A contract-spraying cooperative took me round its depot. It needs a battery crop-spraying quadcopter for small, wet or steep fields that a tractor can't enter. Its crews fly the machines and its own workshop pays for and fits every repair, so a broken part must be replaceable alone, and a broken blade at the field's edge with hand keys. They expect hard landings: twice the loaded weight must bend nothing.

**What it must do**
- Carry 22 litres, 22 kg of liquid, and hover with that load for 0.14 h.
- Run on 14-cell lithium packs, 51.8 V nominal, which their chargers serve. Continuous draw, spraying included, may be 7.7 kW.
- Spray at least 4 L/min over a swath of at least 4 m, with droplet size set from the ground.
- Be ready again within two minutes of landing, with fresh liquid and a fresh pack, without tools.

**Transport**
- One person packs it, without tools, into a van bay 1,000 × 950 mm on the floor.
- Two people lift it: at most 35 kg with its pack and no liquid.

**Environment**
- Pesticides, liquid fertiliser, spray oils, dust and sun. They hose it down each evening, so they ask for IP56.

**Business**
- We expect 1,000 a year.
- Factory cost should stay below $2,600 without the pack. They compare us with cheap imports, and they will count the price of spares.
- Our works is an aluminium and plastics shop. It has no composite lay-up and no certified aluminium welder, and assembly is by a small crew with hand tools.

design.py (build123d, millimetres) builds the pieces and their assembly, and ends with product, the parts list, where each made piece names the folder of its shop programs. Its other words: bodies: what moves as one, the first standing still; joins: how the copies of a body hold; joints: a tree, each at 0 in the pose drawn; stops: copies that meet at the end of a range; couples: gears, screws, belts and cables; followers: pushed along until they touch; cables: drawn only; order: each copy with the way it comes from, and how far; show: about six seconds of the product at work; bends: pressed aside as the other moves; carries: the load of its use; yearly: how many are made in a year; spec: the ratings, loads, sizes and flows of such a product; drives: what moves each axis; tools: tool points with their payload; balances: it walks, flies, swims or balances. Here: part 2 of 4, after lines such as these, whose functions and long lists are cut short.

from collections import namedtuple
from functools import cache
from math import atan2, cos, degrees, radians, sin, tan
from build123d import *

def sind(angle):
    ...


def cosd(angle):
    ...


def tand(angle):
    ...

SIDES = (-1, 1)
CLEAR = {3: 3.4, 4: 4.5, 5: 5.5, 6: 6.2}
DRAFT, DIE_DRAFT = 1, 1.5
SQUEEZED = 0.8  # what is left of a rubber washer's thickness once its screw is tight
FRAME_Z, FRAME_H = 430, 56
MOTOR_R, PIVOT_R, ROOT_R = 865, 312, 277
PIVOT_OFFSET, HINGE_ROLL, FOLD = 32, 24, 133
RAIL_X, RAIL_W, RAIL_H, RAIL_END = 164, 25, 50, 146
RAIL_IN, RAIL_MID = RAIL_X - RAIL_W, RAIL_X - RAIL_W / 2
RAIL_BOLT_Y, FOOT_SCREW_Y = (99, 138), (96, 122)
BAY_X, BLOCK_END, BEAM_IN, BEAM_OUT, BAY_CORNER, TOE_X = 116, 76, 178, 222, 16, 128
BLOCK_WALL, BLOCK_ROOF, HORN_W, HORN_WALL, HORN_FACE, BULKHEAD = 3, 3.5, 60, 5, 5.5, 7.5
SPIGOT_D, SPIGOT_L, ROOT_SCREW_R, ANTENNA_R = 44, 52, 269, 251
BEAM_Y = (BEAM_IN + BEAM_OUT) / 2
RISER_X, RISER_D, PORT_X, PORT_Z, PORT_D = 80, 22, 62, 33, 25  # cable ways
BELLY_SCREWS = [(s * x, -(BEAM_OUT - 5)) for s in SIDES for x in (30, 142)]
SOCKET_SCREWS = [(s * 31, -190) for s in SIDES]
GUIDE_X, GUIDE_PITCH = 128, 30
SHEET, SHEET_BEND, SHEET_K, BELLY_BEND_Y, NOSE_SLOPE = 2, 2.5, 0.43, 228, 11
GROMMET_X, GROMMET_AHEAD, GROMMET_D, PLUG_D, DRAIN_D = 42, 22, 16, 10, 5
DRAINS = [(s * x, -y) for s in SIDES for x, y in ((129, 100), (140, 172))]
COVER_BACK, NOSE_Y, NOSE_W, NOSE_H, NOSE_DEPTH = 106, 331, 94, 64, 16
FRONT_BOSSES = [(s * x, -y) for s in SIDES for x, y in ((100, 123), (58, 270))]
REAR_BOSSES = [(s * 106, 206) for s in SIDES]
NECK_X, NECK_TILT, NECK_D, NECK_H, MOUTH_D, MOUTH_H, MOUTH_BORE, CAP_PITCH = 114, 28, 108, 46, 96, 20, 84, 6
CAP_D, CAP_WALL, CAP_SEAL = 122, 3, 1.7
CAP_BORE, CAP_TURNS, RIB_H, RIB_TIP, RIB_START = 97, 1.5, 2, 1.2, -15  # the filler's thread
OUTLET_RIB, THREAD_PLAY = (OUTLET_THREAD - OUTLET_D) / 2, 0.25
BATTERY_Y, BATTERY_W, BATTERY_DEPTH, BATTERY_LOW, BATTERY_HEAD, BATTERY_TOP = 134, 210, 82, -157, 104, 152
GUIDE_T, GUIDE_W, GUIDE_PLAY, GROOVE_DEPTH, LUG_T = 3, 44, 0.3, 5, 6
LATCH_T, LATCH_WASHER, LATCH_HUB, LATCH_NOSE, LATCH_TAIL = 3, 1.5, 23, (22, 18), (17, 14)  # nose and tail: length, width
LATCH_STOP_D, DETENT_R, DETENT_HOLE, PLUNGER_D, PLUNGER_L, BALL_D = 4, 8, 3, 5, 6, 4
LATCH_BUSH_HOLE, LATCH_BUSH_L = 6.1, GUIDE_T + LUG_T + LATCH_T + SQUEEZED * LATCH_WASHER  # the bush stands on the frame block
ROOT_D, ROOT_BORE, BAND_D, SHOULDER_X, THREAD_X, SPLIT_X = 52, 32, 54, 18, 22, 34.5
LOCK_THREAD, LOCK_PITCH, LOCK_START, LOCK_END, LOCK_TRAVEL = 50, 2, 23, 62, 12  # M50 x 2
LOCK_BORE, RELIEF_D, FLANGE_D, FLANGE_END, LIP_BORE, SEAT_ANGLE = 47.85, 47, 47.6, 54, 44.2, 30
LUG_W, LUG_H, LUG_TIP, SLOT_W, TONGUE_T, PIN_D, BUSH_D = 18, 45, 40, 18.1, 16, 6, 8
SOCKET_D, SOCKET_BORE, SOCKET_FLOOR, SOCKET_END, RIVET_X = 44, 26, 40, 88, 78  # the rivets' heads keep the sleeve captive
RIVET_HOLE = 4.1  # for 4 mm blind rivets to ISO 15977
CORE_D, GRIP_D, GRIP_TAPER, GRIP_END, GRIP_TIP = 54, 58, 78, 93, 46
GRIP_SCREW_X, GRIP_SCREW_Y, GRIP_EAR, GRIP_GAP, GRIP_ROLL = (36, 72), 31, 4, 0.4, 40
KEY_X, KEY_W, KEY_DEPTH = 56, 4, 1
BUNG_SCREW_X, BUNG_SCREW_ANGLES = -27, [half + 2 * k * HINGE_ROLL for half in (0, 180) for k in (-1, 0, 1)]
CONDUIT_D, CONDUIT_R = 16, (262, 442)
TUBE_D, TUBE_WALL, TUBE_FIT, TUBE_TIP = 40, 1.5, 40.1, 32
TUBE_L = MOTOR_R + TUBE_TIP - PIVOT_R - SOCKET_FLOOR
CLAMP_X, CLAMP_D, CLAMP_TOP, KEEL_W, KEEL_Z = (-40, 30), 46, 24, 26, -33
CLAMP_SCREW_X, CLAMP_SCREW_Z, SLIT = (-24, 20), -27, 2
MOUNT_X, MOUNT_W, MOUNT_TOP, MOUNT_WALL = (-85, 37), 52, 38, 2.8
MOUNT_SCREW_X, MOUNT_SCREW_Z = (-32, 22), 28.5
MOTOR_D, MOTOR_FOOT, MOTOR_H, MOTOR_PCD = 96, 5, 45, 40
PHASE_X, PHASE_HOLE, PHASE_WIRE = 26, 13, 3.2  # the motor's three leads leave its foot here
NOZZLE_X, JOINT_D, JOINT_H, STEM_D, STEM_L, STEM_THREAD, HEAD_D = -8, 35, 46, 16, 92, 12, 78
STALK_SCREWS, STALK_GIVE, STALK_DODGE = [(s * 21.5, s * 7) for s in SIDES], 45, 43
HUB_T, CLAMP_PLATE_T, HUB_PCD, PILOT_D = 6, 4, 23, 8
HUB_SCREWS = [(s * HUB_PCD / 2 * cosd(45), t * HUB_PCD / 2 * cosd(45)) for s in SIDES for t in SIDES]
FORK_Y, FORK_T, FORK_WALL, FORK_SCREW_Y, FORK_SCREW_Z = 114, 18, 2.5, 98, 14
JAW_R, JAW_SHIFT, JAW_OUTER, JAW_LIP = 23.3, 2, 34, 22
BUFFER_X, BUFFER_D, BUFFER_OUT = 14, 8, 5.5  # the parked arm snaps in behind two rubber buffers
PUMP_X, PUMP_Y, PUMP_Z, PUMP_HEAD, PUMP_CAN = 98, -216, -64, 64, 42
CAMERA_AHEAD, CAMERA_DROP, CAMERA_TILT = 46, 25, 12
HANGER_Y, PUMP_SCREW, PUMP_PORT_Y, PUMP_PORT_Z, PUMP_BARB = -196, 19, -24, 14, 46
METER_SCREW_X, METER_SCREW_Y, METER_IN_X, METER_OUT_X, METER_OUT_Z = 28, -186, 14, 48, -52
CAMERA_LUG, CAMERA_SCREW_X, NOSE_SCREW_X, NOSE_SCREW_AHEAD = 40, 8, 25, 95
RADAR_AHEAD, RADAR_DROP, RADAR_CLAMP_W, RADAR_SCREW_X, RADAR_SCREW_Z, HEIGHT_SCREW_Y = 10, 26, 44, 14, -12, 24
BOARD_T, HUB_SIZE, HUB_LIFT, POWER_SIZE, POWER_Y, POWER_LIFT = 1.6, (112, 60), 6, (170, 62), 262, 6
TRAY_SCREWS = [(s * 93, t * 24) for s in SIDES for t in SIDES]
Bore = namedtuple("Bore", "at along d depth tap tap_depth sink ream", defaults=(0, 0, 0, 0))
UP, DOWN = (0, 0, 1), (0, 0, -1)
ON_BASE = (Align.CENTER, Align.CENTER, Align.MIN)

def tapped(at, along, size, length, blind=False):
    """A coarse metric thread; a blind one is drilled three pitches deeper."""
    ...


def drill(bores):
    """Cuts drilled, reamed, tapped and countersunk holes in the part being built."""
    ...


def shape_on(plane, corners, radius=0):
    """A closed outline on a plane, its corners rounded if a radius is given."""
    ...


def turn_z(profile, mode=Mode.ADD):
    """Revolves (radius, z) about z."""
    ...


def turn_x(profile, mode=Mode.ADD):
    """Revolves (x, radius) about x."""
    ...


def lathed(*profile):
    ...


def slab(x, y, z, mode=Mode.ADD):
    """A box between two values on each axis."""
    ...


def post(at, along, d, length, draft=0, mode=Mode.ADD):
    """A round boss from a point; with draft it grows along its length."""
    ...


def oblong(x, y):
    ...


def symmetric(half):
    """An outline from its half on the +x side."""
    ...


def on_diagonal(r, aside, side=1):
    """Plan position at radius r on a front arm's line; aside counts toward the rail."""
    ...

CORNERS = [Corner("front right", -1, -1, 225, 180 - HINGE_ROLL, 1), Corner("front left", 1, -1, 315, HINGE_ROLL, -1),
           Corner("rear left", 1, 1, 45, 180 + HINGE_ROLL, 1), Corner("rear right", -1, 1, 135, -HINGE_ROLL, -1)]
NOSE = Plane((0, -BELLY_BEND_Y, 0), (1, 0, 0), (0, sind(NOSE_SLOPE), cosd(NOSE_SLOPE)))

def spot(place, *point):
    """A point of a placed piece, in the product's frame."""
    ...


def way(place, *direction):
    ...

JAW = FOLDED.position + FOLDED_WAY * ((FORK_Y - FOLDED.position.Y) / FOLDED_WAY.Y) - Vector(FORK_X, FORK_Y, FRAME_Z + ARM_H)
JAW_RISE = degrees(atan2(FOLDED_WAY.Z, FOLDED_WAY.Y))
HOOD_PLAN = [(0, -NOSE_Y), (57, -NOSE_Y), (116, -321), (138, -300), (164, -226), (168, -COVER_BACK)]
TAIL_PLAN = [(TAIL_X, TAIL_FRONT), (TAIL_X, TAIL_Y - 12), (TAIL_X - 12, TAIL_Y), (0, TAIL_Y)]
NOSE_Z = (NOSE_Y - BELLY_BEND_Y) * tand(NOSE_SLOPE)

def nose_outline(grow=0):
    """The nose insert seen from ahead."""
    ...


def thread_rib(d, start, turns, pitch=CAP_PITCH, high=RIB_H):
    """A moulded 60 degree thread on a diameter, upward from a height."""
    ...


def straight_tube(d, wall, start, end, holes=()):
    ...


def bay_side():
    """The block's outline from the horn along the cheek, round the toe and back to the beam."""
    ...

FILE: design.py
# ---------------------------------------------------------------- sheet metal
Fold = namedtuple("Fold", "start toward angle")
SETBACK = SHEET_BEND + SHEET


def allowance(angle):
    return radians(angle) * (SHEET_BEND + SHEET_K * SHEET)


def fold_up(flat, folds):
    """Bends a flat blank upward about lines parallel to x; each bend begins at its start and runs toward +y or -y."""
    def beyond(y, toward):
        return shape_on(Plane.XY, oblong((-500, 500), (y, y + 500 * toward)))
    base = flat
    for f in folds:
        base -= beyond(f.start, f.toward)
    with BuildPart() as part:
        extrude(base, SHEET, UP)
        for f in folds:
            end = f.start + f.toward * allowance(f.angle)
            zone = ((flat & beyond(f.start, f.toward)) - beyond(end, f.toward)).bounding_box()
            edge = shape_on(Plane.XZ.offset(-f.start), oblong((zone.min.X, zone.max.X), (0, SHEET)))
            revolve(edge, Axis((0, f.start, SETBACK), (f.toward, 0, 0)), f.angle)
            turned = Pos(0, f.start, SETBACK) * Rot(f.toward * f.angle, 0, 0) * Pos(0, -end, -SETBACK)
            extrude(turned * (flat & beyond(end, f.toward)), SHEET, way(turned, *UP))
    return part.part


CLINCH = {3: (4.2, 6.3, 1.5), 4: (5.4, 7.9, 2)}  # shank, body, height
NOSE_FOLDS = [Fold(SHEET_BEND * tand(NOSE_SLOPE / 2) - BELLY_BEND_Y, -1, NOSE_SLOPE)]
NOSE_FLAT_Y = NOSE_FOLDS[0].start - allowance(NOSE_SLOPE) + SHEET_BEND * tand(NOSE_SLOPE / 2)
HANGER_SCREWS = [(s * PUMP_X + t * 26, HANGER_Y) for s in SIDES for t in SIDES]
METER_SCREWS = [(s * METER_SCREW_X, METER_SCREW_Y) for s in SIDES]
HOSE_PORTS = [(s * METER_OUT_X, -BEAM_Y) for s in SIDES]
NOSE_PLUGS = [(x, (-y - BELLY_BEND_Y) / cosd(NOSE_SLOPE)) for x, y in FRONT_BOSSES[1::2]]


def belly_flat(apron, holes):
    """Closes a frame block from below, and carries on under its cover."""
    half = apron + [(apron[-1][0], -BEAM_OUT), on_diagonal(ROOT_R - 1, 2 - HORN_W / 2), on_diagonal(ROOT_R - 1, HORN_W / 2), *bay_side()]
    holes = holes + [(CLEAR[4], BELLY_SCREWS), (CLEAR[5], [(s * RAIL_MID, -y) for s in SIDES for y in FOOT_SCREW_Y]), (DRAIN_D, DRAINS)]
    return pierced(shape_on(Plane.XY, symmetric(half), 2), holes)


def pierced(outline, holes):
    with BuildSketch() as flat:
        add(outline)
        for d, spots in holes:
            with Locations(*spots):
                Circle(d / 2, mode=Mode.SUBTRACT)
    return flat.sketch


def front_belly_flat():
    def ahead(x, distance):
        return [(s * x, NOSE_FLAT_Y - distance) for s in SIDES]
    holes = [(CLINCH[4][0], HANGER_SCREWS), (CLINCH[3][0], METER_SCREWS + ahead(CAMERA_SCREW_X, CAMERA_AHEAD)), (GROMMET_D, ahead(GROMMET_X, GROMMET_AHEAD)),
             (3.2, ahead(NOSE_SCREW_X, NOSE_SCREW_AHEAD)), (PLUG_D, ahead(*NOSE_PLUGS[1])), (PORT_D, HOSE_PORTS)]
    apron = [(x + 1, y - 3) for x, y in HOOD_PLAN[1:4]] + [(RAIL_X + 1, -BELLY_BEND_Y - 6)]
    return belly_flat(apron, holes)


def rear_belly_flat():
    holes = [(CLINCH[3][0], [(x, y - POWER_Y) for x, y in TRAY_SCREWS]), (PLUG_D, [(x, -y) for x, y in REAR_BOSSES]),
             (DRAIN_D, [(k * 120, s * 28 - POWER_Y) for k in (-1, 0, 1) for s in SIDES])]
    return belly_flat([(x + 1, -y - 1) for x, y in TAIL_PLAN[2:0:-1]], holes)


@cache
def make_front_belly():
    return fold_up(front_belly_flat(), NOSE_FOLDS)


@cache
def make_rear_belly():
    return fold_up(rear_belly_flat(), [])


def up_flange(fold, height):
    """Where a point so high over the underside of a right-angled bracket lies in the flat."""
    return fold.start + fold.toward * (allowance(90) + height - SETBACK)


PUMP_FOLDS = [Fold(HANGER_Y - PUMP_Y - SETBACK, 1, 90)]
CAMERA_FOLDS = [Fold(s * (CAMERA_LUG / 2 - SHEET_BEND), s, 90) for s in SIDES]
RADAR_FOLDS = [Fold(SHEET_BEND - RADAR_AHEAD, -1, 90)]


def pump_bracket_flat():
    centre = up_flange(PUMP_FOLDS[0], -PUMP_Z - SHEET)
    holes = [(CLEAR[4], [(x - PUMP_X, 0) for x, _ in HANGER_SCREWS[2:]] + [(s * PUMP_SCREW, centre + s * PUMP_SCREW) for s in SIDES]), (PUMP_CAN + 2, [(0, centre)])]
    return pierced(shape_on(Plane.XY, oblong((-32, 32), (-9, centre + 28)), 5), holes)


def camera_bracket_flat():
    pivot = up_flange(CAMERA_FOLDS[1], CAMERA_DROP)
    return pierced(shape_on(Plane.XY, oblong((-10, 10), (-pivot - 7, pivot + 7)), 6), [(CLEAR[3], [(0, s * y) for s in SIDES for y in (CAMERA_SCREW_X, pivot)])])


def radar_bracket_flat():
    screw = up_flange(RADAR_FOLDS[0], RADAR_DROP + RADAR_SCREW_Z)
    return pierced(shape_on(Plane.XY, oblong((-34, 34), (screw - 20, 40)), 4), [(CLEAR[3], [(s * RADAR_SCREW_X, y) for s in SIDES for y in (screw, HEIGHT_SCREW_Y)])])


@cache
def make_pump_bracket():
    return fold_up(pump_bracket_flat(), PUMP_FOLDS)


@cache
def make_camera_bracket():
    return fold_up(camera_bracket_flat(), CAMERA_FOLDS)


@cache
def make_radar_bracket():
    return fold_up(radar_bracket_flat(), RADAR_FOLDS)


# ---------------------------------------------------------------- folding joint
ROOT_X = ROOT_R - PIVOT_R
SPIGOT_X, SPIGOT_FIT, SLOT_X, SLOT_R, NECK_START = ROOT_X - SPIGOT_L, SPIGOT_D - 0.06, -12, 6.5, 19
SPIGOT_PROFILE = [(SPIGOT_X, SPIGOT_FIT / 2 - 1), (SPIGOT_X + 1, SPIGOT_FIT / 2), (ROOT_X, SPIGOT_FIT / 2), (ROOT_X, ROOT_D / 2), (-LUG_W / 2, ROOT_D / 2)]
NOSE_PROFILE = [(SHOULDER_X, ROOT_D / 2), (SHOULDER_X, LOCK_THREAD / 2), (SPLIT_X - 1.3, LOCK_THREAD / 2), (SPLIT_X, LOCK_THREAD / 2 - 1.3)]
ROOT_HOLES = [Bore((0, PIVOT_OFFSET, LUG_H / 2), DOWN, PIN_D - 0.2, LUG_H + 2, ream=PIN_D)]
# One tapped hole for each corner of the aircraft: the screw that enters it sets the hinge's roll
ROOT_HOLES += [tapped((ROOT_SCREW_R - PIVOT_R, SPIGOT_D / 2 * sind(c.roll), SPIGOT_D / 2 * cosd(c.roll)), (0, -sind(c.roll), -cosd(c.roll)), 6, (SPIGOT_D - ROOT_BORE) / 2) for c in CORNERS]
ROOT_HOLES += [tapped((BUNG_SCREW_X, ROOT_D / 2 * sind(a), ROOT_D / 2 * cosd(a)), (0, -sind(a), -cosd(a)), 3, (ROOT_D - ROOT_BORE) / 2) for a in BUNG_SCREW_ANGLES]
ROOT_MOUTH = [(SPLIT_X, ROOT_BORE / 2 + 1.5), (SPLIT_X - 3, ROOT_BORE / 2)]
SOCKET_HOLES = [Bore((RIVET_X, SOCKET_D / 2 * sind(c.roll), SOCKET_D / 2 * cosd(c.roll)), (0, -sind(c.roll), -cosd(c.roll)), RIVET_HOLE, 4) for c in CORNERS]
SOCKET_STOCK = (LOCK_THREAD, SOCKET_BORE, LUG_TIP + 1, TONGUE_T + 2)
ROOT_STOCK = (BAND_D, ROOT_BORE, LUG_TIP, LUG_H)


def hinge_section(d, bore, tip, high):
    """A tube with a ridge along one side."""
    with BuildSketch(Plane.YZ) as section:
        Circle(d / 2)
        Polygon(*oblong((0, tip), (-high / 2, high / 2)), align=None)
        fillet(section.vertices().filter_by(lambda v: v.X > 1), 2)
        Circle(bore / 2, mode=Mode.SUBTRACT)
    return section.sketch


@cache
def make_hinge_root():
    with BuildPart() as root:
        turn_x(SPIGOT_PROFILE + NOSE_PROFILE + ROOT_MOUTH + [(SPIGOT_X, ROOT_BORE / 2)])
        turn_x(oblong((SHOULDER_X, THREAD_X), (RELIEF_D / 2, ROOT_D)), Mode.SUBTRACT)
        extrude(hinge_section(*ROOT_STOCK), LUG_W / 2, both=True)
        with BuildSketch(Plane.XZ), Locations((SLOT_X + 40, 0)):
            RectangleRounded(80, SLOT_W, SLOT_R)
        extrude(amount=-LUG_TIP - 1, mode=Mode.SUBTRACT)
        drill(ROOT_HOLES)
    return root.part


CABLE_CLAMP_L, CABLE_CLAMP_SLIT = 16, 1


@cache
def make_cable_clamp():
    """A slit rubber bung that is clipped round the finished harness. The root's bore squeezes it shut on the conduit, and the collar's screws stand between its ribs."""
    r = ROOT_BORE / 2
    ribs = [p for z in (4, CABLE_CLAMP_L - 4) for p in ((r - 2.2, z - 2.5), (r + 0.5, z - 1), (r + 0.5, z + 1), (r - 2.2, z + 2.5))]
    with BuildPart() as clamp:
        turn_z([(CONDUIT_D / 2, 0), (r - 2.2, 0), *ribs, (r - 2.2, CABLE_CLAMP_L), (CONDUIT_D / 2, CABLE_CLAMP_L)])
        slab((0, ROOT_BORE), (-CABLE_CLAMP_SLIT / 2, CABLE_CLAMP_SLIT / 2), (0, CABLE_CLAMP_L), Mode.SUBTRACT)
    return clamp.part


def on_seat(d):
    """A point of the cone on which the lock sleeve centres and wedges the socket."""
    return FLANGE_END - (d - SOCKET_D) / 2 / tand(SEAT_ANGLE), d / 2


SOCKET_PROFILE = [(SOCKET_END, SOCKET_D / 2 - 0.5), (SOCKET_END - 0.5, SOCKET_D / 2), on_seat(SOCKET_D), on_seat(FLANGE_D), (SPLIT_X, FLANGE_D / 2)]
SOCKET_INSIDE = [(SOCKET_END, TUBE_FIT / 2 + 0.5), (SOCKET_END - 0.5, TUBE_FIT / 2), (SOCKET_FLOOR - 0.5, TUBE_FIT / 2), (SOCKET_FLOOR - 0.5, SOCKET_BORE / 2)]
EYE_R, TONGUE_NECK_D = 8, 43.5


@cache
def make_hinge_socket():
    reach, width = PIVOT_OFFSET - 6, EYE_R / cosd(45)
    with BuildPart() as socket:
        with BuildSketch():
            with Locations((reach / 2, PIVOT_OFFSET - reach / 2)):
                SlotCenterToCenter(reach / cosd(45), 2 * EYE_R, rotation=-45)
            Polygon(*oblong((NECK_START, SPLIT_X), (0, PIVOT_OFFSET + width - NECK_START)), align=None)
            with Locations((0, PIVOT_OFFSET)):
                Circle(BUSH_D / 2, mode=Mode.SUBTRACT)
        extrude(amount=TONGUE_T / 2, both=True)
        turn_x(oblong((NECK_START, SPLIT_X + 1), (TONGUE_NECK_D / 2, LUG_TIP)), Mode.SUBTRACT)
        turn_x(oblong((0, SPLIT_X + 1), (0, SOCKET_BORE / 2)), Mode.SUBTRACT)
        turn_x(SOCKET_PROFILE + [(SPLIT_X, SOCKET_BORE / 2)] + SOCKET_INSIDE[::-1])
        drill(SOCKET_HOLES)
    return socket.part


RUN_OUT, RUN_OUT_D = (SPLIT_X, SPLIT_X + 2 * LOCK_PITCH), LOCK_THREAD + 0.2
# An O-ring in the lip drags on the socket, so that the nut does not shake loose; lip and thread have silicone grease
CORD, CORD_GROOVE = 2, (57.5, 60.2)
CORD_GROOVE_D = SOCKET_D + 2 * SQUEEZED * CORD


@cache
def make_lock_sleeve():
    """A union nut: it screws on to the root, and its lip draws the socket's flange against the root's face, so that the pivot carries no flight load."""
    with BuildPart() as sleeve:
        turn_x([(LOCK_START, CORE_D / 2), (LOCK_START, LOCK_THREAD / 2), (RUN_OUT[0], LOCK_THREAD / 2), (RUN_OUT[0], LOCK_BORE / 2), on_seat(LOCK_BORE),
                on_seat(LIP_BORE), (LOCK_END, LIP_BORE / 2), (LOCK_END, CORE_D / 2)])
        turn_x(oblong(RUN_OUT, (0, RUN_OUT_D / 2)), Mode.SUBTRACT)
        turn_x(oblong(CORD_GROOVE, (0, CORD_GROOVE_D / 2)), Mode.SUBTRACT)
        turn_x(oblong((KEY_X, KEY_X + KEY_W), (CORE_D / 2 - KEY_DEPTH, CORE_D)), Mode.SUBTRACT)
    return sleeve.part


GRIP_NUT, GRIP_FLANGE = 9.5, GRIP_SCREW_Y + 3.8
GRIP_INSIDE = [(LOCK_START, CORE_D / 2), (KEY_X + 0.1, CORE_D / 2), (KEY_X + 0.3, CORE_D / 2 - KEY_DEPTH + 0.2), (KEY_X + KEY_W - 0.3, CORE_D / 2 - KEY_DEPTH + 0.2),
               (KEY_X + KEY_W - 0.1, CORE_D / 2), (GRIP_TAPER, CORE_D / 2), (GRIP_END, TUBE_D / 2 + 0.5)]


@cache
def make_sleeve_grip():
    """One of two like shells that are screwed together round the lock sleeve's knurl."""
    outside = [(GRIP_END - 0.2, GRIP_TIP / 2), (GRIP_TAPER + 4, GRIP_D / 2 - 1.1), (GRIP_TAPER - 1, GRIP_D / 2), (LOCK_START + 1, GRIP_D / 2)]
    gap = GRIP_GAP / 2
    with BuildPart() as grip:
        turn_x([(LOCK_START, 0), (GRIP_END, 0), GRIP_INSIDE[-1], *outside, GRIP_INSIDE[0]])
        split(bisect_by=Plane.XY.offset(gap))
        extrude(shape_on(Plane.XY.offset(gap), oblong(GRIP_SCREW_X, (-GRIP_FLANGE, GRIP_FLANGE))), 2.2, taper=DRAFT)
        for x in GRIP_SCREW_X:
            post((x, GRIP_SCREW_Y, gap), UP, 7.4, GRIP_EAR - gap, -DRAFT)
            post((x, -GRIP_SCREW_Y, gap), UP, 7.4, GRIP_NUT - gap, -DRAFT)
            post((x, GRIP_SCREW_Y, GRIP_EAR), UP, 5.9, 12, DRAFT, Mode.SUBTRACT)
            post((x, GRIP_SCREW_Y, 0), UP, 3.2, GRIP_EAR, mode=Mode.SUBTRACT)
            post((x, -GRIP_SCREW_Y, 0), UP, 2.3, GRIP_NUT, mode=Mode.SUBTRACT)
        turn_x([(LOCK_START, 0), *GRIP_INSIDE, (GRIP_END, 0)], Mode.SUBTRACT)
    return grip.part


# ---------------------------------------------------------------- arm, motor mount and stalk
LEAD_X, LEAD_HOLE, LINER_HOLE, HOSE_HOLE, TIP_RIVET_X = -28, 16, 16, 13, 4
TUBE_HOLES = [Bore((PIVOT_R + RIVET_X - MOTOR_R, 0, s * TUBE_D / 2), (0, 0, -s), RIVET_HOLE, 3) for s in SIDES]
TUBE_HOLES += [Bore((x, 0, s * TUBE_D / 2), (0, 0, -s), d, 5) for x, s, d in ((LEAD_X, 1, LEAD_HOLE), (NOZZLE_X, -1, LINER_HOLE))]
TUBE_HOLES += [Bore((TIP_RIVET_X, TUBE_D / 2, 0), (0, -1, 0), RIVET_HOLE, 3)]


@cache
def make_arm_tube():
    return straight_tube(TUBE_D, TUBE_WALL, TUBE_TIP - TUBE_L, TUBE_TIP, TUBE_HOLES)


MOUNT_DRAFT, MOUNT_ROOF, TONGUE_IN, TONGUE_TOP = 3, 3, 19, 33
SEAT_L, SEAT_W, SEAT_PLAY, SEAT_STOCK, SEAT_CUTTER, SEAT_DEPTH = 77, 47, 0.1, 0.4, 6, 9.5  # the mount's seat and the clamp's tongues are both milled
MOUNT_SCREW_Y = MOUNT_W / 2 - (MOUNT_SCREW_Z - CLAMP_TOP) * tand(DIE_DRAFT)
MOTOR_SCREWS = [(s * MOTOR_PCD / 2 * cosd(45), t * MOTOR_PCD / 2 * cosd(45)) for s in SIDES for t in SIDES]
CLAMP_HOLES = [Bore((LEAD_X, 0, CLAMP_TOP), DOWN, LEAD_HOLE, 8), Bore((NOZZLE_X, 0, KEEL_Z), UP, LINER_HOLE, 17), Bore((TIP_RIVET_X, CLAMP_D / 2, 0), (0, -1, 0), RIVET_HOLE, 5)]
CLAMP_HOLES += [b for x in CLAMP_SCREW_X for b in (Bore((x, -KEEL_W / 2, CLAMP_SCREW_Z), (0, 1, 0), CLEAR[4], KEEL_W / 2 - 0.5), tapped((x, KEEL_W / 2, CLAMP_SCREW_Z), (0, -1, 0), 4, KEEL_W / 2 - 1))]
CLAMP_HOLES += [tapped((NOZZLE_X + x, y, KEEL_Z), UP, 3, 8, blind=True) for x, y in STALK_SCREWS]
CLAMP_HOLES += [tapped((x, s * SEAT_W / 2, MOUNT_SCREW_Z), (0, -s, 0), 3, 4.5) for x in MOUNT_SCREW_X for s in SIDES]
MOUNT_HOLES = [Bore((x, s * MOUNT_W / 2, MOUNT_SCREW_Z), (0, -s, 0), CLEAR[3], 4) for x in MOUNT_SCREW_X for s in SIDES]
MOUNT_HOLES += [Bore((x, y, MOUNT_TOP), DOWN, CLEAR[4], 4) for x, y in MOTOR_SCREWS] + [Bore((PHASE_X, 0, MOUNT_TOP), DOWN, PHASE_HOLE, 4)]


def clamp_section(stock=0):
    """A ring with a keel for the stalk below, and a shelf with two tongues for the mount above."""
    seat = (SEAT_W - SEAT_PLAY) / 2 + stock
    shelf = [(12, 14), (16, CLAMP_TOP - 3), (MOUNT_W / 2, CLAMP_TOP - 3), (MOUNT_W / 2, CLAMP_TOP), (seat, CLAMP_TOP),
             (seat, TONGUE_TOP), (TONGUE_IN, TONGUE_TOP), (TONGUE_IN, CLAMP_TOP)]
    with BuildSketch(Plane.YZ) as section:
        Circle(CLAMP_D / 2)
        add(shape_on(Plane.XY, symmetric(shelf)))
        add(shape_on(Plane.XY, oblong((-KEEL_W / 2, KEEL_W / 2), (KEEL_Z, 0)), 1))
        Circle(TUBE_FIT / 2, mode=Mode.SUBTRACT)
    return section.sketch


@cache
def make_tube_clamp():
    with BuildPart() as clamp:
        extrude(Pos(CLAMP_X[0], 0, 0) * clamp_section(), CLAMP_X[1] - CLAMP_X[0], (1, 0, 0))
        slab(CLAMP_X, (-SLIT / 2, SLIT / 2), (KEEL_Z, 0), Mode.SUBTRACT)
        drill(CLAMP_HOLES)
    return clamp.part


def mount_plan(inset):
    return shape_on(Plane.XY.offset(CLAMP_TOP), oblong((MOUNT_X[0] + inset, MOUNT_X[1] - inset), (inset - MOUNT_W / 2, MOUNT_W / 2 - inset)), 4 - inset)


@cache
def mount_casting():
    with BuildPart() as mount:
        extrude(mount_plan(0), MOUNT_TOP - CLAMP_TOP, taper=DIE_DRAFT)
        extrude(mount_plan(MOUNT_WALL), MOUNT_TOP - MOUNT_ROOF - CLAMP_TOP, taper=MOUNT_DRAFT, mode=Mode.SUBTRACT)
        with BuildSketch(Plane.XY.offset(MOUNT_TOP)), Locations((MOUNT_X[0] + 17, 0)), GridLocations(6.5, 0, 5, 1):
            SlotOverall(MOUNT_W - 6, 2.8, rotation=90)
        extrude(amount=7, taper=MOUNT_DRAFT)
    return mount.part


@cache
def make_motor_mount():
    with BuildPart() as mount:
        add(mount_casting())
        with BuildSketch(Plane.XY.offset(CLAMP_TOP)), Locations((sum(CLAMP_X) / 2, 0)):
            RectangleRounded(SEAT_L, SEAT_W, SEAT_CUTTER / 2)
        extrude(amount=SEAT_DEPTH, mode=Mode.SUBTRACT)
        drill(MOUNT_HOLES)
    return mount.part


END_CAP_INSIDE = [(16.5, -10), (16.2, 7), (13, 7), (12.7, 20), (0, 20)]


@cache
def make_end_cap():
    plug = TUBE_D / 2 - TUBE_WALL - 0.1
    with BuildPart() as cap:
        turn_z([(0, -10), (plug - 0.6, -10), (plug, -8), (plug, 0), (22, 0), (21.95, 2.5), (18.7, 3), (18.4, 9), (15, 9), (14.7, 21), (13.7, 22), (0, 22)])
        with BuildSketch(Plane.XY.offset(2)), PolarLocations(17.7, 6):
            Rectangle(8, 2.4)
        extrude(amount=14, taper=DRAFT)
        turn_z([(0, -10), *END_CAP_INSIDE], Mode.SUBTRACT)
    return cap.part


JOINT_FLOOR, JOINT_NECK, JOINT_WAIST, JOINT_SEAT, JOINT_BORE, JOINT_EYE = 4, 24, 22, 18, STEM_D + 0.1, 5.2
BEAD_Z, BEAD_W, BEAD_H, EAR_CLAMP_W = -3, 3, 0.6, 7  # an ear clamp presses a bead of the rubber into a groove of the stem
STEM_PITCH, STEM_WALL, STEM_CHAMFER = 1, 2, 0.7  # M16 x 1


def stem_seat():
    """The room that the stem takes in the rubber, as (radius, z)."""
    r, top = JOINT_BORE / 2, JOINT_SEAT - JOINT_H
    bead = [(r, -0.1), (r - BEAD_H, -0.9), (r - BEAD_H, 0.9 - BEAD_W), (r, 0.1 - BEAD_W)]
    return [(0, top), (r, top), *((radius, top + BEAD_Z + z) for radius, z in bead), (r, -JOINT_H - 25), (0, -JOINT_H - 25)]


@cache
def make_stalk_joint():
    """A ribbed rubber neck, so that the stalk gives way to crops and, folded, to the legs; its spigot lines the hose's hole."""
    neck, waist, rib, liner, top = JOINT_NECK / 2, JOINT_WAIST / 2, JOINT_D / 2, LINER_HOLE / 2 - 0.05, -KEEL_Z - 19
    ribs = [p for z, above, below in ((-11, neck, neck), (-19.5, neck, neck), (-28, neck, waist)) for p in ((above, z + 2), (rib, z + 1), (rib, z - 1), (below, z - 2))]
    lip = JOINT_SEAT - JOINT_H + BEAD_Z - EAR_CLAMP_W
    with BuildPart() as joint:
        extrude(shape_on(Plane.XY, oblong((-27, 27), (-14, 14)), 5), JOINT_FLOOR, DOWN)
        turn_z([(0, top), (liner - 0.2, top), (liner, 0), (liner, -1), (neck, -1), *ribs, (waist, lip), (neck, lip), (neck, lip - 2), (waist - 1, -JOINT_H), (0, -JOINT_H)])
        post((0, 0, top), DOWN, HOSE_HOLE, top + JOINT_H, mode=Mode.SUBTRACT)
        turn_z(stem_seat(), Mode.SUBTRACT)
        for x, y in STALK_SCREWS:
            post((x, y, 0), DOWN, JOINT_EYE, JOINT_FLOOR, mode=Mode.SUBTRACT)
    return joint.part


@cache
def make_stalk_stem():
    with BuildPart() as stem:
        turn_z(oblong((STEM_D / 2 - STEM_WALL, STEM_D / 2), (-STEM_L, 0)))
        chamfer(stem.edges().filter_by(GeomType.CIRCLE).group_by(SortBy.RADIUS)[-1], STEM_CHAMFER)
        turn_z(oblong((STEM_D / 2 - BEAD_H, STEM_D), (BEAD_Z - BEAD_W, BEAD_Z)), Mode.SUBTRACT)
    return stem.part


# ---------------------------------------------------------------- mouldings of the body
FORK_FOOT, FORK_FLANGE = 5, 22
JAW_PLACE = Pos(JAW.X, JAW.Z) * Rot(0, 0, JAW_RISE)
FORK_HOLES = [Bore(tuple(spot(JAW_PLACE, BUFFER_X, s * JAW_OUTER, 0)), tuple(way(JAW_PLACE, 0, -s, 0)), BUFFER_D, JAW_OUTER - JAW_R + 1) for s in SIDES]


def fork_outline(inset=0):
    """The fork in its own plane: a beam from the rail and a round head with two lips."""
    beam = [(0, -27), (9, -27), (JAW.X + 10, JAW.Z - 26), (JAW.X - 24, JAW.Z + 14), (0, 26)]
    with BuildSketch() as outline:
        Polygon(*beam, align=None)
        with Locations(JAW_PLACE):
            Circle(JAW_OUTER)
            Polygon((0, -JAW_OUTER), (JAW_LIP, 1.5 - JAW_OUTER), (JAW_LIP, JAW_OUTER - 1.5), (0, JAW_OUTER), align=None)
            Polygon(*oblong((JAW_LIP, 50), (-30, 30)), align=None, mode=Mode.SUBTRACT)
        if inset:
            offset(amount=-inset)
    return outline.sketch


@cache
def fork_moulding(side):
    """A trussed beam, z across it; its jaw widens to both faces because the folded arm crosses it aslant."""
    lower, upper = (Vector(6, -25), Vector(JAW.X + 2, JAW.Z - 33)), (Vector(2, 27), Vector(JAW.X - 28, JAW.Z + 6))
    truss = [rail[0] + (rail[1] - rail[0]) * f for rail, f in ((upper, 0), (lower, 0.27), (upper, 0.3), (lower, 0.53), (upper, 0.58), (lower, 0.78), (upper, 0.88))]
    with BuildSketch() as pockets:
        add(fork_outline(FORK_WALL))
        with Locations(JAW_PLACE):
            with Locations((25 + JAW_SHIFT, 0)):
                SlotCenterToCenter(50, 2 * JAW_R + 8.6, mode=Mode.SUBTRACT)
        for a, b in zip(truss, truss[1:]):
            with Locations((a + b) / 2):
                Rectangle((b - a).length + 4, 2, rotation=degrees(atan2(b.Y - a.Y, b.X - a.X)), mode=Mode.SUBTRACT)
    half = FORK_T / 2
    flare = (half + 1) * tand(JAW_RISE + 1)
    with BuildPart() as part:
        extrude(fork_outline(), half, UP, taper=DRAFT)
        for pocket in pockets.faces():
            extrude(Pos(0, 0, half) * (-pocket if pocket.normal_at().Z > 0 else pocket), half - FORK_WALL / 2, taper=DRAFT, mode=Mode.SUBTRACT)
        mirror(about=Plane.XY)
        foot = [(0, 0), (FORK_FOOT + 0.2, 0), (FORK_FOOT, side * FORK_FLANGE), (0, side * FORK_FLANGE)]
        with BuildPart():
            extrude(shape_on(Plane.XZ, foot), 22, both=True)
            extrude(shape_on(Plane.YZ, symmetric([(21, 0), (20, side * FORK_FLANGE)])), 6, (1, 0, 0), mode=Mode.INTERSECT)
        for s in SIDES:
            post(spot(JAW_PLACE, JAW_SHIFT, 0, 0), (0, 0, s), 2 * JAW_R, half + 1, JAW_RISE + 1, Mode.SUBTRACT)
            post((0, s * FORK_SCREW_Z, side * (FORK_Y - FORK_SCREW_Y)), (1, 0, 0), CLEAR[4], 6, mode=Mode.SUBTRACT)
        mouth = JAW_R - 0.1
        throat = symmetric([(mouth + flare, -half - 1), (mouth, 0), (mouth + flare, half + 1)])
        extrude(JAW_PLACE * shape_on(Plane.YZ.offset(JAW_SHIFT), throat), 40, way(JAW_PLACE, 1, 0, 0), mode=Mode.SUBTRACT)
    return part.part


def fork(side):
    with BuildPart() as part:
        add(fork_moulding(side))
        drill(FORK_HOLES)
    return part.part


@cache
def make_fork_left():
    return fork(1)


@cache
def make_fork_right():
    return fork(-1)


GUIDE_FACE, GUIDE_DROP = BATTERY_W / 2 - GROOVE_DEPTH + GUIDE_PLAY - GUIDE_X, 54
LATCH_STOP = ((LATCH_NOSE[1] + LATCH_STOP_D) / 2, -(LATCH_TAIL[1] + LATCH_STOP_D) / 2)  # the tail meets it when shut, the nose when open

@cache
def make_battery_guide():
    with BuildPart() as guide:
        extrude(shape_on(Plane.XY, oblong((GUIDE_FACE, 15), (-GUIDE_W / 2, GUIDE_W / 2)), 2), GUIDE_T, taper=DRAFT)
        chamfer(guide.edges().group_by(Axis.Z)[-1], 1.5)
        post((0, 0, GUIDE_T), UP, 10, LUG_T, -DRAFT)
        post((DETENT_R, 0, GUIDE_T), UP, PLUNGER_D + 4, LUG_T, -DRAFT)
        post((DETENT_R, 0, GUIDE_T + LUG_T), DOWN, PLUNGER_D, PLUNGER_L, mode=Mode.SUBTRACT)
        post((*LATCH_STOP, GUIDE_T + LUG_T), DOWN, LATCH_STOP_D, LUG_T, 3)
        post((*LATCH_STOP, GUIDE_T + LUG_T), UP, LATCH_STOP_D, LATCH_T)
        face, back, edge = GUIDE_FACE + 0.1, BAY_X - GUIDE_X - 0.2, GUIDE_W / 2 - 0.1
        channel = [(face, edge), (back, edge), (back, edge - GUIDE_T), (face + GUIDE_T, edge - GUIDE_T)]
        extrude(-shape_on(Plane.XY, channel + [(x, -y) for x, y in channel[::-1]], 1.4).face(), GUIDE_DROP, taper=0.6)
        post((0, 0, 0), UP, LATCH_BUSH_HOLE, GUIDE_T + LUG_T, DRAFT, Mode.SUBTRACT)
        for s in SIDES:
            post((0, s * GUIDE_PITCH / 2, 0), UP, CLEAR[4], GUIDE_T + LUG_T, DRAFT, Mode.SUBTRACT)
    return guide.part


def latch_outline():
    """A turn-button with a hole for the detent's ball at each end of its quarter turn."""
    with BuildSketch() as flat:
        Circle(LATCH_HUB / 2)
        for s, (length, width), corner in zip(SIDES, (LATCH_NOSE, LATCH_TAIL), (6, 4)):
            add(shape_on(Plane.XY, oblong((0, s * length), (-width / 2, width / 2)), corner))
    return pierced(flat.sketch, [(6.3, [(0, 0)]), (DETENT_HOLE, [(DETENT_R, 0), (0, -DETENT_R)])])


@cache
def make_battery_latch():
    with BuildPart() as latch:
        extrude(latch_outline(), LATCH_T)
    return latch.part


NOSE_BOSS = 12
NOSE_HOLES = [Bore(tuple(NOSE.from_local_coords((s * NOSE_SCREW_X, -NOSE_SCREW_AHEAD, 0))), tuple(NOSE.z_dir), 2.3, NOSE_BOSS + 1) for s in SIDES]


@cache
def nose_moulding():
    back = Pos(0, NOSE_DEPTH - NOSE_Y, NOSE_Z)
    with BuildPart() as room:
        extrude(back * nose_outline(-2.5), NOSE_DEPTH - 2.5, taper=DRAFT)
        split(bisect_by=NOSE.offset(2.5))
        for s in SIDES:
            boss = oblong((s * NOSE_SCREW_X - 3.1, s * NOSE_SCREW_X + 3.1), (-5, NOSE_BOSS - 2))
            extrude(Pos(0, 2.5 - NOSE_Y, NOSE_Z) * shape_on(Plane.XZ, boss), NOSE_DEPTH, (0, 1, 0), taper=DRAFT, mode=Mode.SUBTRACT)
    with BuildPart() as nose:
        extrude(back * nose_outline(), NOSE_DEPTH, taper=DRAFT)
        fillet(nose.faces().sort_by(Axis.Y)[0].edges(), 2)
        split(bisect_by=NOSE)
        add(room.part, mode=Mode.SUBTRACT)
    return nose.part


@cache
def make_nose_insert():
    with BuildPart() as nose:
        add(nose_moulding())
        drill(NOSE_HOLES)
    return nose.part


CAP_SKIRT, CAP_CROWN, CAP_WELL, VENT_D = -16, 18, 10, 12
CAP_INSIDE = [(CAP_D / 2 - 3.8, CAP_SKIRT), (CAP_D / 2 - 4.3, CAP_SEAL), (CAP_BORE / 2 + 4.7, CAP_SEAL), (CAP_BORE / 2 + 4.3, CAP_SKIRT), (CAP_BORE / 2 - 0.1, CAP_SKIRT), (CAP_BORE / 2 - 0.3, CAP_SEAL),
              (43.2, CAP_SEAL), (42.6, CAP_CROWN - CAP_WALL), (35.4, CAP_CROWN - CAP_WALL), (33.4, CAP_WELL - CAP_WALL), (VENT_D / 2, CAP_WELL - CAP_WALL)]
# The thread runs out into a groove; tight, it bears on the underside of the neck's rib
CAP_GROOVE_D, CAP_GROOVE_Z, CAP_THREAD_Z = CAP_BORE + 2 * RIB_H + 0.4, (-5, 1), RIB_START + THREAD_PLAY


@cache
def cap_moulding():
    r, roof = CAP_D / 2, CAP_SEAL + CAP_WALL
    outside = [(VENT_D / 2, CAP_WELL), (31, CAP_WELL), (33, CAP_CROWN), (43.5, CAP_CROWN), (45.5, CAP_CROWN - 2), (46, roof), (r - 4, roof), (r - 2, roof - 2), (r - 1.5, CAP_SKIRT)]
    with BuildPart() as cap:
        turn_z(outside + CAP_INSIDE)
        with BuildSketch(Plane.XY.offset(CAP_SKIRT)), PolarLocations(r - 1.5, 12):
            Rectangle(3, 9)
        extrude(amount=16, taper=DRAFT)
    return cap.part


@cache
def make_filler_cap():
    with BuildPart() as cap:
        add(cap_moulding())
        turn_z(oblong((0, CAP_BORE / 2), (CAP_SKIRT, 0)), Mode.SUBTRACT)
        turn_z(oblong((0, CAP_GROOVE_D / 2), CAP_GROOVE_Z), Mode.SUBTRACT)
        for k in (-0.5, 0.5, 1.5):
            add(Rot(0, 0, 180) * thread_rib(CAP_BORE, CAP_THREAD_Z + k * CAP_PITCH, 1 if k < 1 else 0.9), mode=Mode.SUBTRACT)
    return cap.part


def seal_outline():
    with BuildSketch() as flat:
        Circle(CAP_BORE / 2 + 0.5)  # wider than the thread's core, so that it stays in the cap
        Circle(MOUTH_BORE / 2 + 2, mode=Mode.SUBTRACT)
    return flat.sketch


@cache
def make_cap_seal():
    with BuildPart() as seal:
        extrude(seal_outline(), SHEET)
    return seal.part


# ---------------------------------------------------------------- standard parts
# Every machine screw that has no locknut carries a threadlocking patch
BRIM = 1


@cache
def screw(standard, d, length):
    """The origin is under the head (on top of a countersunk one); the shank points down."""
    r = d / 2
    shank = [(0, -length), (0.38 * d, -length), (r, 0.12 * d - length)]
    if standard == "ISO4762":
        head, key = {3: (5.5, 2.5), 4: (7, 3), 5: (8.5, 4)}[d]
        top, profile = d, shank + [(r, 0), (head / 2, 0), (head / 2, 0.9 * d), (0.45 * head, d)]
    elif standard == "ISO7380":
        head, key, top = 1.9 * d, {3: 2, 4: 2.5, 5: 3, 6: 4}[d], 0.55 * d
        profile = shank + [(r, 0), (head / 2, 0), (head / 2, 0.15 * top), (0.45 * head, 0.4 * top), (0.21 * head, top)]
    elif standard == "ISO10642":
        key, top, profile = {3: 2, 4: 2.5}[d], 0, shank + [(r, -0.62 * d), (1.12 * d, 0)]
    else:
        key, top = 0.7 * d, 0.83 * d
        profile = [(0, -length), (0.1 * d, -length), (r, 0.8 * d - length), (r, 0), (0.95 * d, 0), (0.95 * d, 0.48 * d), (0.62 * d, top)]
    with BuildPart() as part:
        turn_z(profile + [(0, top)])
        with BuildSketch(Plane.XY.offset(top)):
            RegularPolygon(key / 2, 6, major_radius=False)
        extrude(amount=-0.4 * d, mode=Mode.SUBTRACT)
    return part.part


@cache
def nut(d, flats, high, collar=0):
    with BuildPart() as part:
        with BuildSketch():
            RegularPolygon(flats / 2, 6, major_radius=False)
        extrude(amount=high)
        if collar:
            Cylinder(0.47 * flats, collar, align=ON_BASE)
        Hole(d / 2)
    return part.part


def ring(bore, outside, high):
    return lathed(*oblong((bore / 2, outside / 2), (0, high)))


def flanged_spacer(d, length, brim):
    """It lets a screw be drawn tight through rubber. The origin is under the brim."""
    return lathed((d / 2 + 0.1, -length), (d / 2 + 1, -length), (d / 2 + 1, 0), (brim / 2, 0), (brim / 2, BRIM), (d / 2 + 0.1, BRIM))


BALL_OUT = (BALL_D - (BALL_D ** 2 - DETENT_HOLE ** 2) ** 0.5) / 2


def make_plunger_body():
    r, bore = PLUNGER_D / 2, BALL_D / 2 + 0.03
    return lathed((0, -PLUNGER_L), (r, -PLUNGER_L), (r, 0), (bore, 0), (bore, -BALL_D - 0.1), (0, -BALL_D - 0.1))


@cache
def make_plunger_ball():
    with BuildPart() as ball:
        Sphere(BALL_D / 2)
    return ball.part


@cache
def make_ear_clamp():
    r = JOINT_WAIST / 2 - 0.4
    with BuildPart() as clamp:
        for grow, mode in ((0.6, Mode.ADD), (0, Mode.SUBTRACT)):
            Cylinder(r + grow, EAR_CLAMP_W, mode=mode)
            slab((-r - 3 - grow, 0), (-1.5 - grow, 1.5 + grow), (-EAR_CLAMP_W / 2, EAR_CLAMP_W / 2), mode)
    return clamp.part


def clinch_nut(d):
    shank, body, high = CLINCH[d]
    return lathed((d / 2, -0.9), (shank / 2, -0.9), (shank / 2, 0), (body / 2, 0), (body / 2, high), (d / 2, high))


@cache
def make_hinge_pin():
    r = PIN_D / 2 - 0.02
    with BuildPart() as pin:
        turn_z([(0, -LUG_H - 9.5), (2.5, -LUG_H - 9.5), (2.5, 0.2 - LUG_H), (r, 0.2 - LUG_H), (r, 0), (5, 0), (5, 4), (4.5, 4.5), (0, 4.5)])
        with BuildSketch(Plane.XY.offset(4.5)):
            RegularPolygon(1.5, 6, major_radius=False)
        extrude(amount=-2.5, mode=Mode.SUBTRACT)
    return pin.part


@cache
def make_lock_ring():
    with BuildPart() as o_ring:
        Torus((SOCKET_D + CORD) / 2, CORD / 2)
    return o_ring.part


def make_hinge_bush():
    return lathed((PIN_D / 2, -7), (BUSH_D / 2, -7), (BUSH_D / 2, 0), (6, 0), (6, 1), (PIN_D / 2, 1))


def blind_rivet(outside):
    """As set, through a ring of that diameter and the arm tube."""
    grip, r = (outside - TUBE_D) / 2 + TUBE_WALL + 0.2, RIVET_HOLE / 2
    return lathed((1, -grip - 2), (2, -grip - 2), (2.6, -grip - 1), (2.6, -grip), (r, -grip), (r, 0), (4, 0), (3, 1), (1, 1.2))


def make_cable_sleeve():
    r = SOCKET_BORE / 2
    return lathed((r - 0.5, -4.8), (r, -4.8), (r, 0), (r + 4, 0), (r + 4, 1.5), (r - 1, 1.5), (r - 2, 0.5), (r - 2, -2.5))


def make_lead_bush():
    r = PHASE_HOLE / 2
    return lathed((r - 0.8, -0.8), (r + 0.8, -0.8), (r + 0.8, 0), (r, 0), (r, MOUNT_ROOF - 0.4), (r - 0.3, MOUNT_ROOF), (r - 0.8, MOUNT_ROOF))


def grommet(hole, panel):
    r = hole / 2
    return lathed((r - 2, -panel - 1.2), (r + 0.5, -panel - 1.2), (r + 0.5, -panel), (r, -panel), (r, 0), (r + 2, 0), (r + 2, 1.5), (r - 2, 1.5))


def make_fork_buffer():
    r = BUFFER_D / 2 - 0.05
    return lathed((0, -8), (r, -8), (r, 0), (r - 1.2, BUFFER_OUT), (0, BUFFER_OUT))


def make_blanking_plug():
    r = PLUG_D / 2
    return lathed((0, -3.2), (r + 2, -3.2), (r + 2, -SHEET), (r, -SHEET), (r, 0), (r + 0.4, 0.2), (r - 0.5, 2), (0, 2))


# ---------------------------------------------------------------- bought drives
BEARING_Z, SLOTS, POLES, STACK_Z, STACK_H, LEAD_RING = (5, 27), 36, 42, 10, 20, (34, 37)


@cache
def make_motor_stator():
    with BuildPart() as stator:
        turn_z([(0, 0), (28, 0), (33, 3), (46, 3), (46, MOTOR_FOOT), (24, MOTOR_FOOT), (24, 9), (17, 9), (17, 18), (29, 18), (29, STACK_Z), (32, STACK_Z),
                (32, STACK_Z + STACK_H), (29, STACK_Z + STACK_H), (29, 21), (17, 21), (17, 35), (14, 35), (14, 27), (12, 27), (12, 13), (14, 13), (14, 1), (0, 1)])
        with BuildSketch(Plane.XY.offset(STACK_Z)), PolarLocations(36.6, SLOTS):
            Rectangle(11, 2.4)
        extrude(amount=STACK_H)
        with BuildSketch(), PolarLocations(39.5, 12):
            Rectangle(7, 14)
        extrude(amount=MOTOR_FOOT, mode=Mode.SUBTRACT)
        for x, y in MOTOR_SCREWS:
            post((x, y, 0), UP, 4, 8, mode=Mode.SUBTRACT)
        slab((PHASE_X - 1, LEAD_RING[0] + 1), (-PHASE_HOLE / 2, PHASE_HOLE / 2), (0, MOTOR_FOOT), Mode.SUBTRACT)
    return stator.part


@cache
def make_motor_winding():
    with BuildPart() as winding:
        with Locations((0, 0, STACK_Z + STACK_H / 2)), PolarLocations(37, SLOTS):
            Box(8, 5.2, STACK_H + 5)
            Box(8, 2.4, STACK_H, mode=Mode.SUBTRACT)
        turn_z(oblong(LEAD_RING, (STACK_Z - 4, STACK_Z - 2)))
    return winding.part


@cache
def make_motor_rotor():
    r = MOTOR_D / 2
    with BuildPart() as rotor:
        turn_z([(0, 2), (5.98, 2), (5.98, 3.9), (8, 3.9), (8, 4.9), (5.98, 4.9), (5.98, 35.1), (8, 35.1), (8, 37), (24, 37), (r - 2.5, 33), (r - 2.5, MOTOR_FOOT + 1),
                (r, MOTOR_FOOT + 1), (r, 29), (r - 0.6, 29.5), (r, 30), (r, 34), (r - 2, 36), (22, 40), (19, 41), (18, MOTOR_H), (PILOT_D / 2 - 0.02, MOTOR_H),
                (PILOT_D / 2 - 0.02, MOTOR_H + 9), (0, MOTOR_H + 9)])
        with BuildSketch(Plane.XY.offset(STACK_Z)), PolarLocations(44.4, POLES):
            Rectangle(3.2, 5.4)
        extrude(amount=STACK_H)
        with Locations((0, 0, 31.7)), PolarLocations(r - 1, 16):
            Box(6, 11, 2, mode=Mode.SUBTRACT)
        for x, y in HUB_SCREWS:
            post((x, y, MOTOR_H), DOWN, 4, 8, mode=Mode.SUBTRACT)
    return rotor.part


ESC_END, BULLET_L, BULLET_PITCH, BULLET_Z = -22, 18, 6.5, CLAMP_TOP + 3.5


@cache
def make_speed_controller():
    with BuildPart() as esc:
        slab((MOUNT_X[0] + 4, ESC_END), (-17.5, 17.5), (CLAMP_TOP + 0.3, MOUNT_TOP - MOUNT_ROOF))
        slab((MOUNT_X[0] + 4, CLAMP_X[0] - 1), (-22.5, 22.5), (CLAMP_TOP - 3, MOUNT_TOP - MOUNT_ROOF))
        for k in (-1, 0, 1):
            post((ESC_END, k * BULLET_PITCH, BULLET_Z), (1, 0, 0), 6, BULLET_L)
    return esc.part


DISC_Z, UNION_H = -65, 17
HOSE_ASIDE, LEAD_ASIDE, HEAD_FLOOR, DRIP_D, DRIP_L, DRIP_BARB, DRIP_KEY = -1.8, 4.1, -22, 8, 12, 9, 3
WEEP_AT, WEEP_D = (-5.5, 2.5), 3  # it drains the arm and the stalk on to the disc


@cache
def make_spray_head():
    """Its collar is drawn against the stem's end by the union nut, so that hose and lead are plugged first and nothing twists."""
    r, bore, collar = HEAD_D / 2, STEM_D / 2 - STEM_WALL, -STEM_THREAD - 3
    with BuildPart() as head:
        turn_z([(bore, -STEM_THREAD), (11, -STEM_THREAD), (11, collar), (9, collar), (9, -UNION_H - 0.5), (13, -UNION_H - 0.5), (13, -20), (18, -24), (19, -49), (24, -54),
                (r - 3, -60), (r, -63), (r, DISC_Z + 1), (2.5, DISC_Z + 1), (2.5, DISC_Z + 17), (0, DISC_Z + 17), (0, HEAD_FLOOR), (bore, HEAD_FLOOR)])
        post((0, HOSE_ASIDE, HEAD_FLOOR), DOWN, DRIP_D, DRIP_L, mode=Mode.SUBTRACT)
        post((0, HOSE_ASIDE, HEAD_FLOOR - DRIP_L + 1), (14, 0, -30), 4, 38, mode=Mode.SUBTRACT)
        post((*WEEP_AT, HEAD_FLOOR + 1), (-1, 0, -5), WEEP_D, 46, mode=Mode.SUBTRACT)
    return head.part


@cache
def make_head_nut():
    collar = -STEM_THREAD - 3
    with BuildPart() as union:
        turn_z([(STEM_D / 2, 0), (11, 0), (15, -6), (15, -14), (13, -UNION_H), (9.1, -UNION_H), (9.1, collar), (11.1, collar), (11.1, 1 - STEM_THREAD), (STEM_D / 2, 1 - STEM_THREAD)])
        with BuildSketch(), PolarLocations(16, 10):
            Circle(2)
        extrude(amount=-UNION_H, mode=Mode.SUBTRACT)
    return union.part


def make_drip_valve():
    """A spring shuts it below 0.5 bar, thirteen times the head of a full tank; its inside is not drawn. A key through the barb seats its end in the head."""
    with BuildPart() as valve:
        turn_z([(1.5, -DRIP_L), (DRIP_D / 2, -DRIP_L), (DRIP_D / 2, 0), (2.6, 0), (2.6, DRIP_BARB - 4), (3.2, DRIP_BARB - 4), (2.4, DRIP_BARB),
                (0, DRIP_BARB), (0, 3 - DRIP_L), (1.5, 3 - DRIP_L)])
        with BuildSketch(Plane.XY.offset(DRIP_BARB)):
            RegularPolygon(DRIP_KEY / 2, 6, major_radius=False)
        extrude(amount=-DRIP_BARB - 3, mode=Mode.SUBTRACT)
    return valve.part


@cache
def make_spray_disc():
    r = HEAD_D / 2 - 1
    with BuildPart() as disc:
        turn_z([(0, 16.9), (2.47, 16.9), (2.47, -2), (r, -2), (r, -3.5), (12, -6), (0, -6)])
        with BuildSketch(Plane.XY.offset(-2)), PolarLocations(25, 18):
            Rectangle(24, 1.2)
        extrude(amount=2)
    return disc.part


PUMP_HEAD_L, PUMP_CAN_L, PUMP_BELL_L = 46, 56, 24


@cache
def make_pump_body():
    """The head points along +z from the bracket's face; both ports look to +x."""
    r = PUMP_HEAD / 2
    with BuildPart() as pump:
        turn_z([(3, -PUMP_CAN_L), (PUMP_CAN / 2, -PUMP_CAN_L), (PUMP_CAN / 2, 0), (r, 0), (r, 12), (r - 1, 13), (r, 14), (r, 36), (r - 4, 40), (10, 40), (9, PUMP_HEAD_L),
                (0, PUMP_HEAD_L), (0, -30), (3, -30)])
        with BuildSketch(Plane.XY.offset(14)):
            with PolarLocations(18, 6):
                Rectangle(22, 3)
            with PolarLocations(r - 2, 6):
                Circle(4.5)
        extrude(amount=PUMP_HEAD_L - 16)
        for s in SIDES:
            post((20, s * PUMP_PORT_Z, -PUMP_PORT_Y), (1, 0, 0), 14, PUMP_BARB - 20)
            post((PUMP_BARB, s * PUMP_PORT_Z, -PUMP_PORT_Y), (-1, 0, 0), 7, 36, mode=Mode.SUBTRACT)
            post((s * PUMP_SCREW, -s * PUMP_SCREW, 0), UP, 4, 10, mode=Mode.SUBTRACT)
        post((0, 0, 16), UP, 40, 16, mode=Mode.SUBTRACT)
    return pump.part


def make_pump_rotor():
    top = -PUMP_CAN_L - 0.5
    return lathed((0, -30.1), (2.97, -30.1), (2.97, top), (PUMP_CAN / 2, top), (PUMP_CAN / 2, top - PUMP_BELL_L + 3), (PUMP_CAN / 2 - 3, top - PUMP_BELL_L), (0, top - PUMP_BELL_L))


# ---------------------------------------------------------------- bought units
def housing(x, y, z, radius):
    with BuildPart() as box:
        slab(x, y, z)
        fillet(box.edges().filter_by(Axis.Z), radius)
        chamfer(box.edges().group_by(Axis.Z)[-1], 1.5)
    return box.part


# name: length, width, height, place on the deck
MODULES = {"Flight controller": (72, 44, 20, (0, -137)), "Radio unit": (48, 40, 22, (-70, -135)),
           "Satellite receiver": (48, 40, 16, (70, -135)), "Power module": (54, 28, 14, (0, -264))}
TAPE_T = 1


@cache
def module(name):
    length, width, high, _ = MODULES[name]
    with BuildPart() as unit:
        add(housing((-length / 2, length / 2), (-width / 2, width / 2), (TAPE_T, high), 4))
        Box(length - 6, width - 6, TAPE_T, align=ON_BASE)
    return unit.part


DOCK_TOP, LUG_X = FRAME_H + 24, 115
GROOVE_FLARE, DOCK_FLANGE, DOCK_PIN_X, DOCK_PIN_D, DOCK_PIN_L, DOCK_CUSHION_D = (4, 16), 4, 18, 5, 23, 11


@cache
def make_battery():
    """Its grooves flare at their mouths to find the guides, which bring it on to the socket's tapered pins."""
    x, y, seat = BATTERY_W / 2, BATTERY_DEPTH / 2, FRAME_H + GUIDE_T
    dock, (flare, lead) = -SOCKET_SCREWS[0][1] - BATTERY_Y, GROOVE_FLARE
    with BuildPart() as head:
        slab((-x - 5, x + 5), (-y, y + 2), (BATTERY_HEAD, BATTERY_TOP))
        chamfer(head.edges().filter_by(Axis.Z), 8)
        chamfer(head.edges().group_by(Axis.Z)[-1], 6)
        slab((-58, 58), (-y + 8, y - 8), (BATTERY_TOP - 20, BATTERY_TOP), Mode.SUBTRACT)
        grip = symmetric([(84, BATTERY_TOP - 1), (66, BATTERY_TOP + 17)])
        extrude(shape_on(Plane.XZ, grip), 12, both=True)
        slab((-52, 52), (-12, 12), (BATTERY_TOP - 2, BATTERY_TOP + 6), Mode.SUBTRACT)
    with BuildPart() as battery:
        slab((-x, x), (-y, y), (BATTERY_LOW, BATTERY_HEAD))
        fillet(battery.edges().filter_by(Axis.Z), 8)
        chamfer(battery.edges().group_by(Axis.Z)[0], 3)
        with Locations((0, 0, (BATTERY_LOW + BATTERY_HEAD) / 2)):
            with GridLocations(20, 2 * y, 9, 2):
                Box(5, 3, BATTERY_HEAD - BATTERY_LOW - 24, mode=Mode.SUBTRACT)
            with GridLocations(2 * x, GUIDE_W + 15, 2, 2):
                Box(3, 4, BATTERY_HEAD - BATTERY_LOW, mode=Mode.SUBTRACT)
        for s in SIDES:
            floor, half = x - GROOVE_DEPTH, GUIDE_W / 2 + GUIDE_PLAY
            groove = [shape_on(Plane.XY.offset(z), oblong((s * (floor - wider), s * x), (-half - wider, half + wider))) for z, wider in ((BATTERY_LOW, flare), (BATTERY_LOW + lead, 0), (seat, 0))]
            loft(groove, ruled=True, mode=Mode.SUBTRACT)
            slab((s * x, s * LUG_X), (-GUIDE_W / 2, GUIDE_W / 2), (seat, seat + LUG_T - 0.5))
        add(head.part)
        slab((-32, 32), (y, dock + 11), (DOCK_TOP + 0.3, BATTERY_HEAD + 16))
        slab((-13.5, 13.5), (dock - 4.5, dock + 4.5), (DOCK_TOP, DOCK_TOP + 16), Mode.SUBTRACT)
        for s in SIDES:
            post((s * DOCK_PIN_X, dock, DOCK_TOP), UP, DOCK_PIN_D + 0.3, DOCK_PIN_L + 1, mode=Mode.SUBTRACT)
    return battery.part


@cache
def make_battery_socket():
    """It floats on two rubber cushions; the pins enter first and keep side load off the blades."""
    high, r = DOCK_TOP - FRAME_H, DOCK_PIN_D / 2
    with BuildPart() as socket:
        with BuildSketch():
            SlotCenterToCenter(2 * SOCKET_SCREWS[1][0], 16)
            with Locations(*[(x, 0) for x, _ in SOCKET_SCREWS]):
                Circle(DOCK_CUSHION_D / 2, mode=Mode.SUBTRACT)
        extrude(amount=DOCK_FLANGE)
        Box(44, 18, high, align=ON_BASE)
        with GridLocations(6, 0, 5, 1):
            Box(2, 8, high + 15, align=ON_BASE)
        for s in SIDES:
            add(Pos(s * DOCK_PIN_X, 0, high) * lathed((0, 0), (r, 0), (r, DOCK_PIN_L - 6), (0.5, DOCK_PIN_L), (0, DOCK_PIN_L)))
    return socket.part


def make_antenna():
    return lathed((0, -5.5), (2.5, -5.5), (2.5, 0), (11.5, 0), (11.5, 26), (10.5, 30), (10, 71), (8, 74), (0, 74))


CAMERA_EYE = (-10, -24.5)


@cache
def make_camera():
    """Hangs from its pivot; the lens and the two lamps look to -y."""
    y, z = CAMERA_EYE
    with BuildPart() as camera:
        with BuildSketch(Plane.XZ.offset(-y - 20)), Locations((0, z)):
            RectangleRounded(98, 27, 9)
        extrude(amount=32)
        slab((-CAMERA_LUG / 2, CAMERA_LUG / 2), (-8, 8), (z, 7))
        for x, d in ((-32, 20), (0, 14), (32, 20)):
            post((x, y - 12, z), (0, -1, 0), d, 4)
            post((x, y - 16, z), (0, 1, 0), d - 4, 1.5, mode=Mode.SUBTRACT)
        for s in SIDES:
            post((s * CAMERA_LUG / 2, 0, 0), (-s, 0, 0), 3, 8, mode=Mode.SUBTRACT)
    return camera.part


@cache
def make_obstacle_radar():
    with BuildPart() as radar:
        add(housing((-37, 37), (-35, 33), (0, 28), 7))
        for s in SIDES:
            post((s * RADAR_SCREW_X, 0, 0), UP, 3, 10, mode=Mode.SUBTRACT)
    return radar.part


@cache
def make_height_radar():
    with BuildPart() as radar:
        add(housing((-33, 33), (-26, 22), (0, 18), 6))
        for s in SIDES:
            post((s * RADAR_SCREW_X, 0, 0), UP, 3, 8, mode=Mode.SUBTRACT)
    return radar.part


METER_FRONT, METER_LOW = -212, METER_OUT_Z - 16
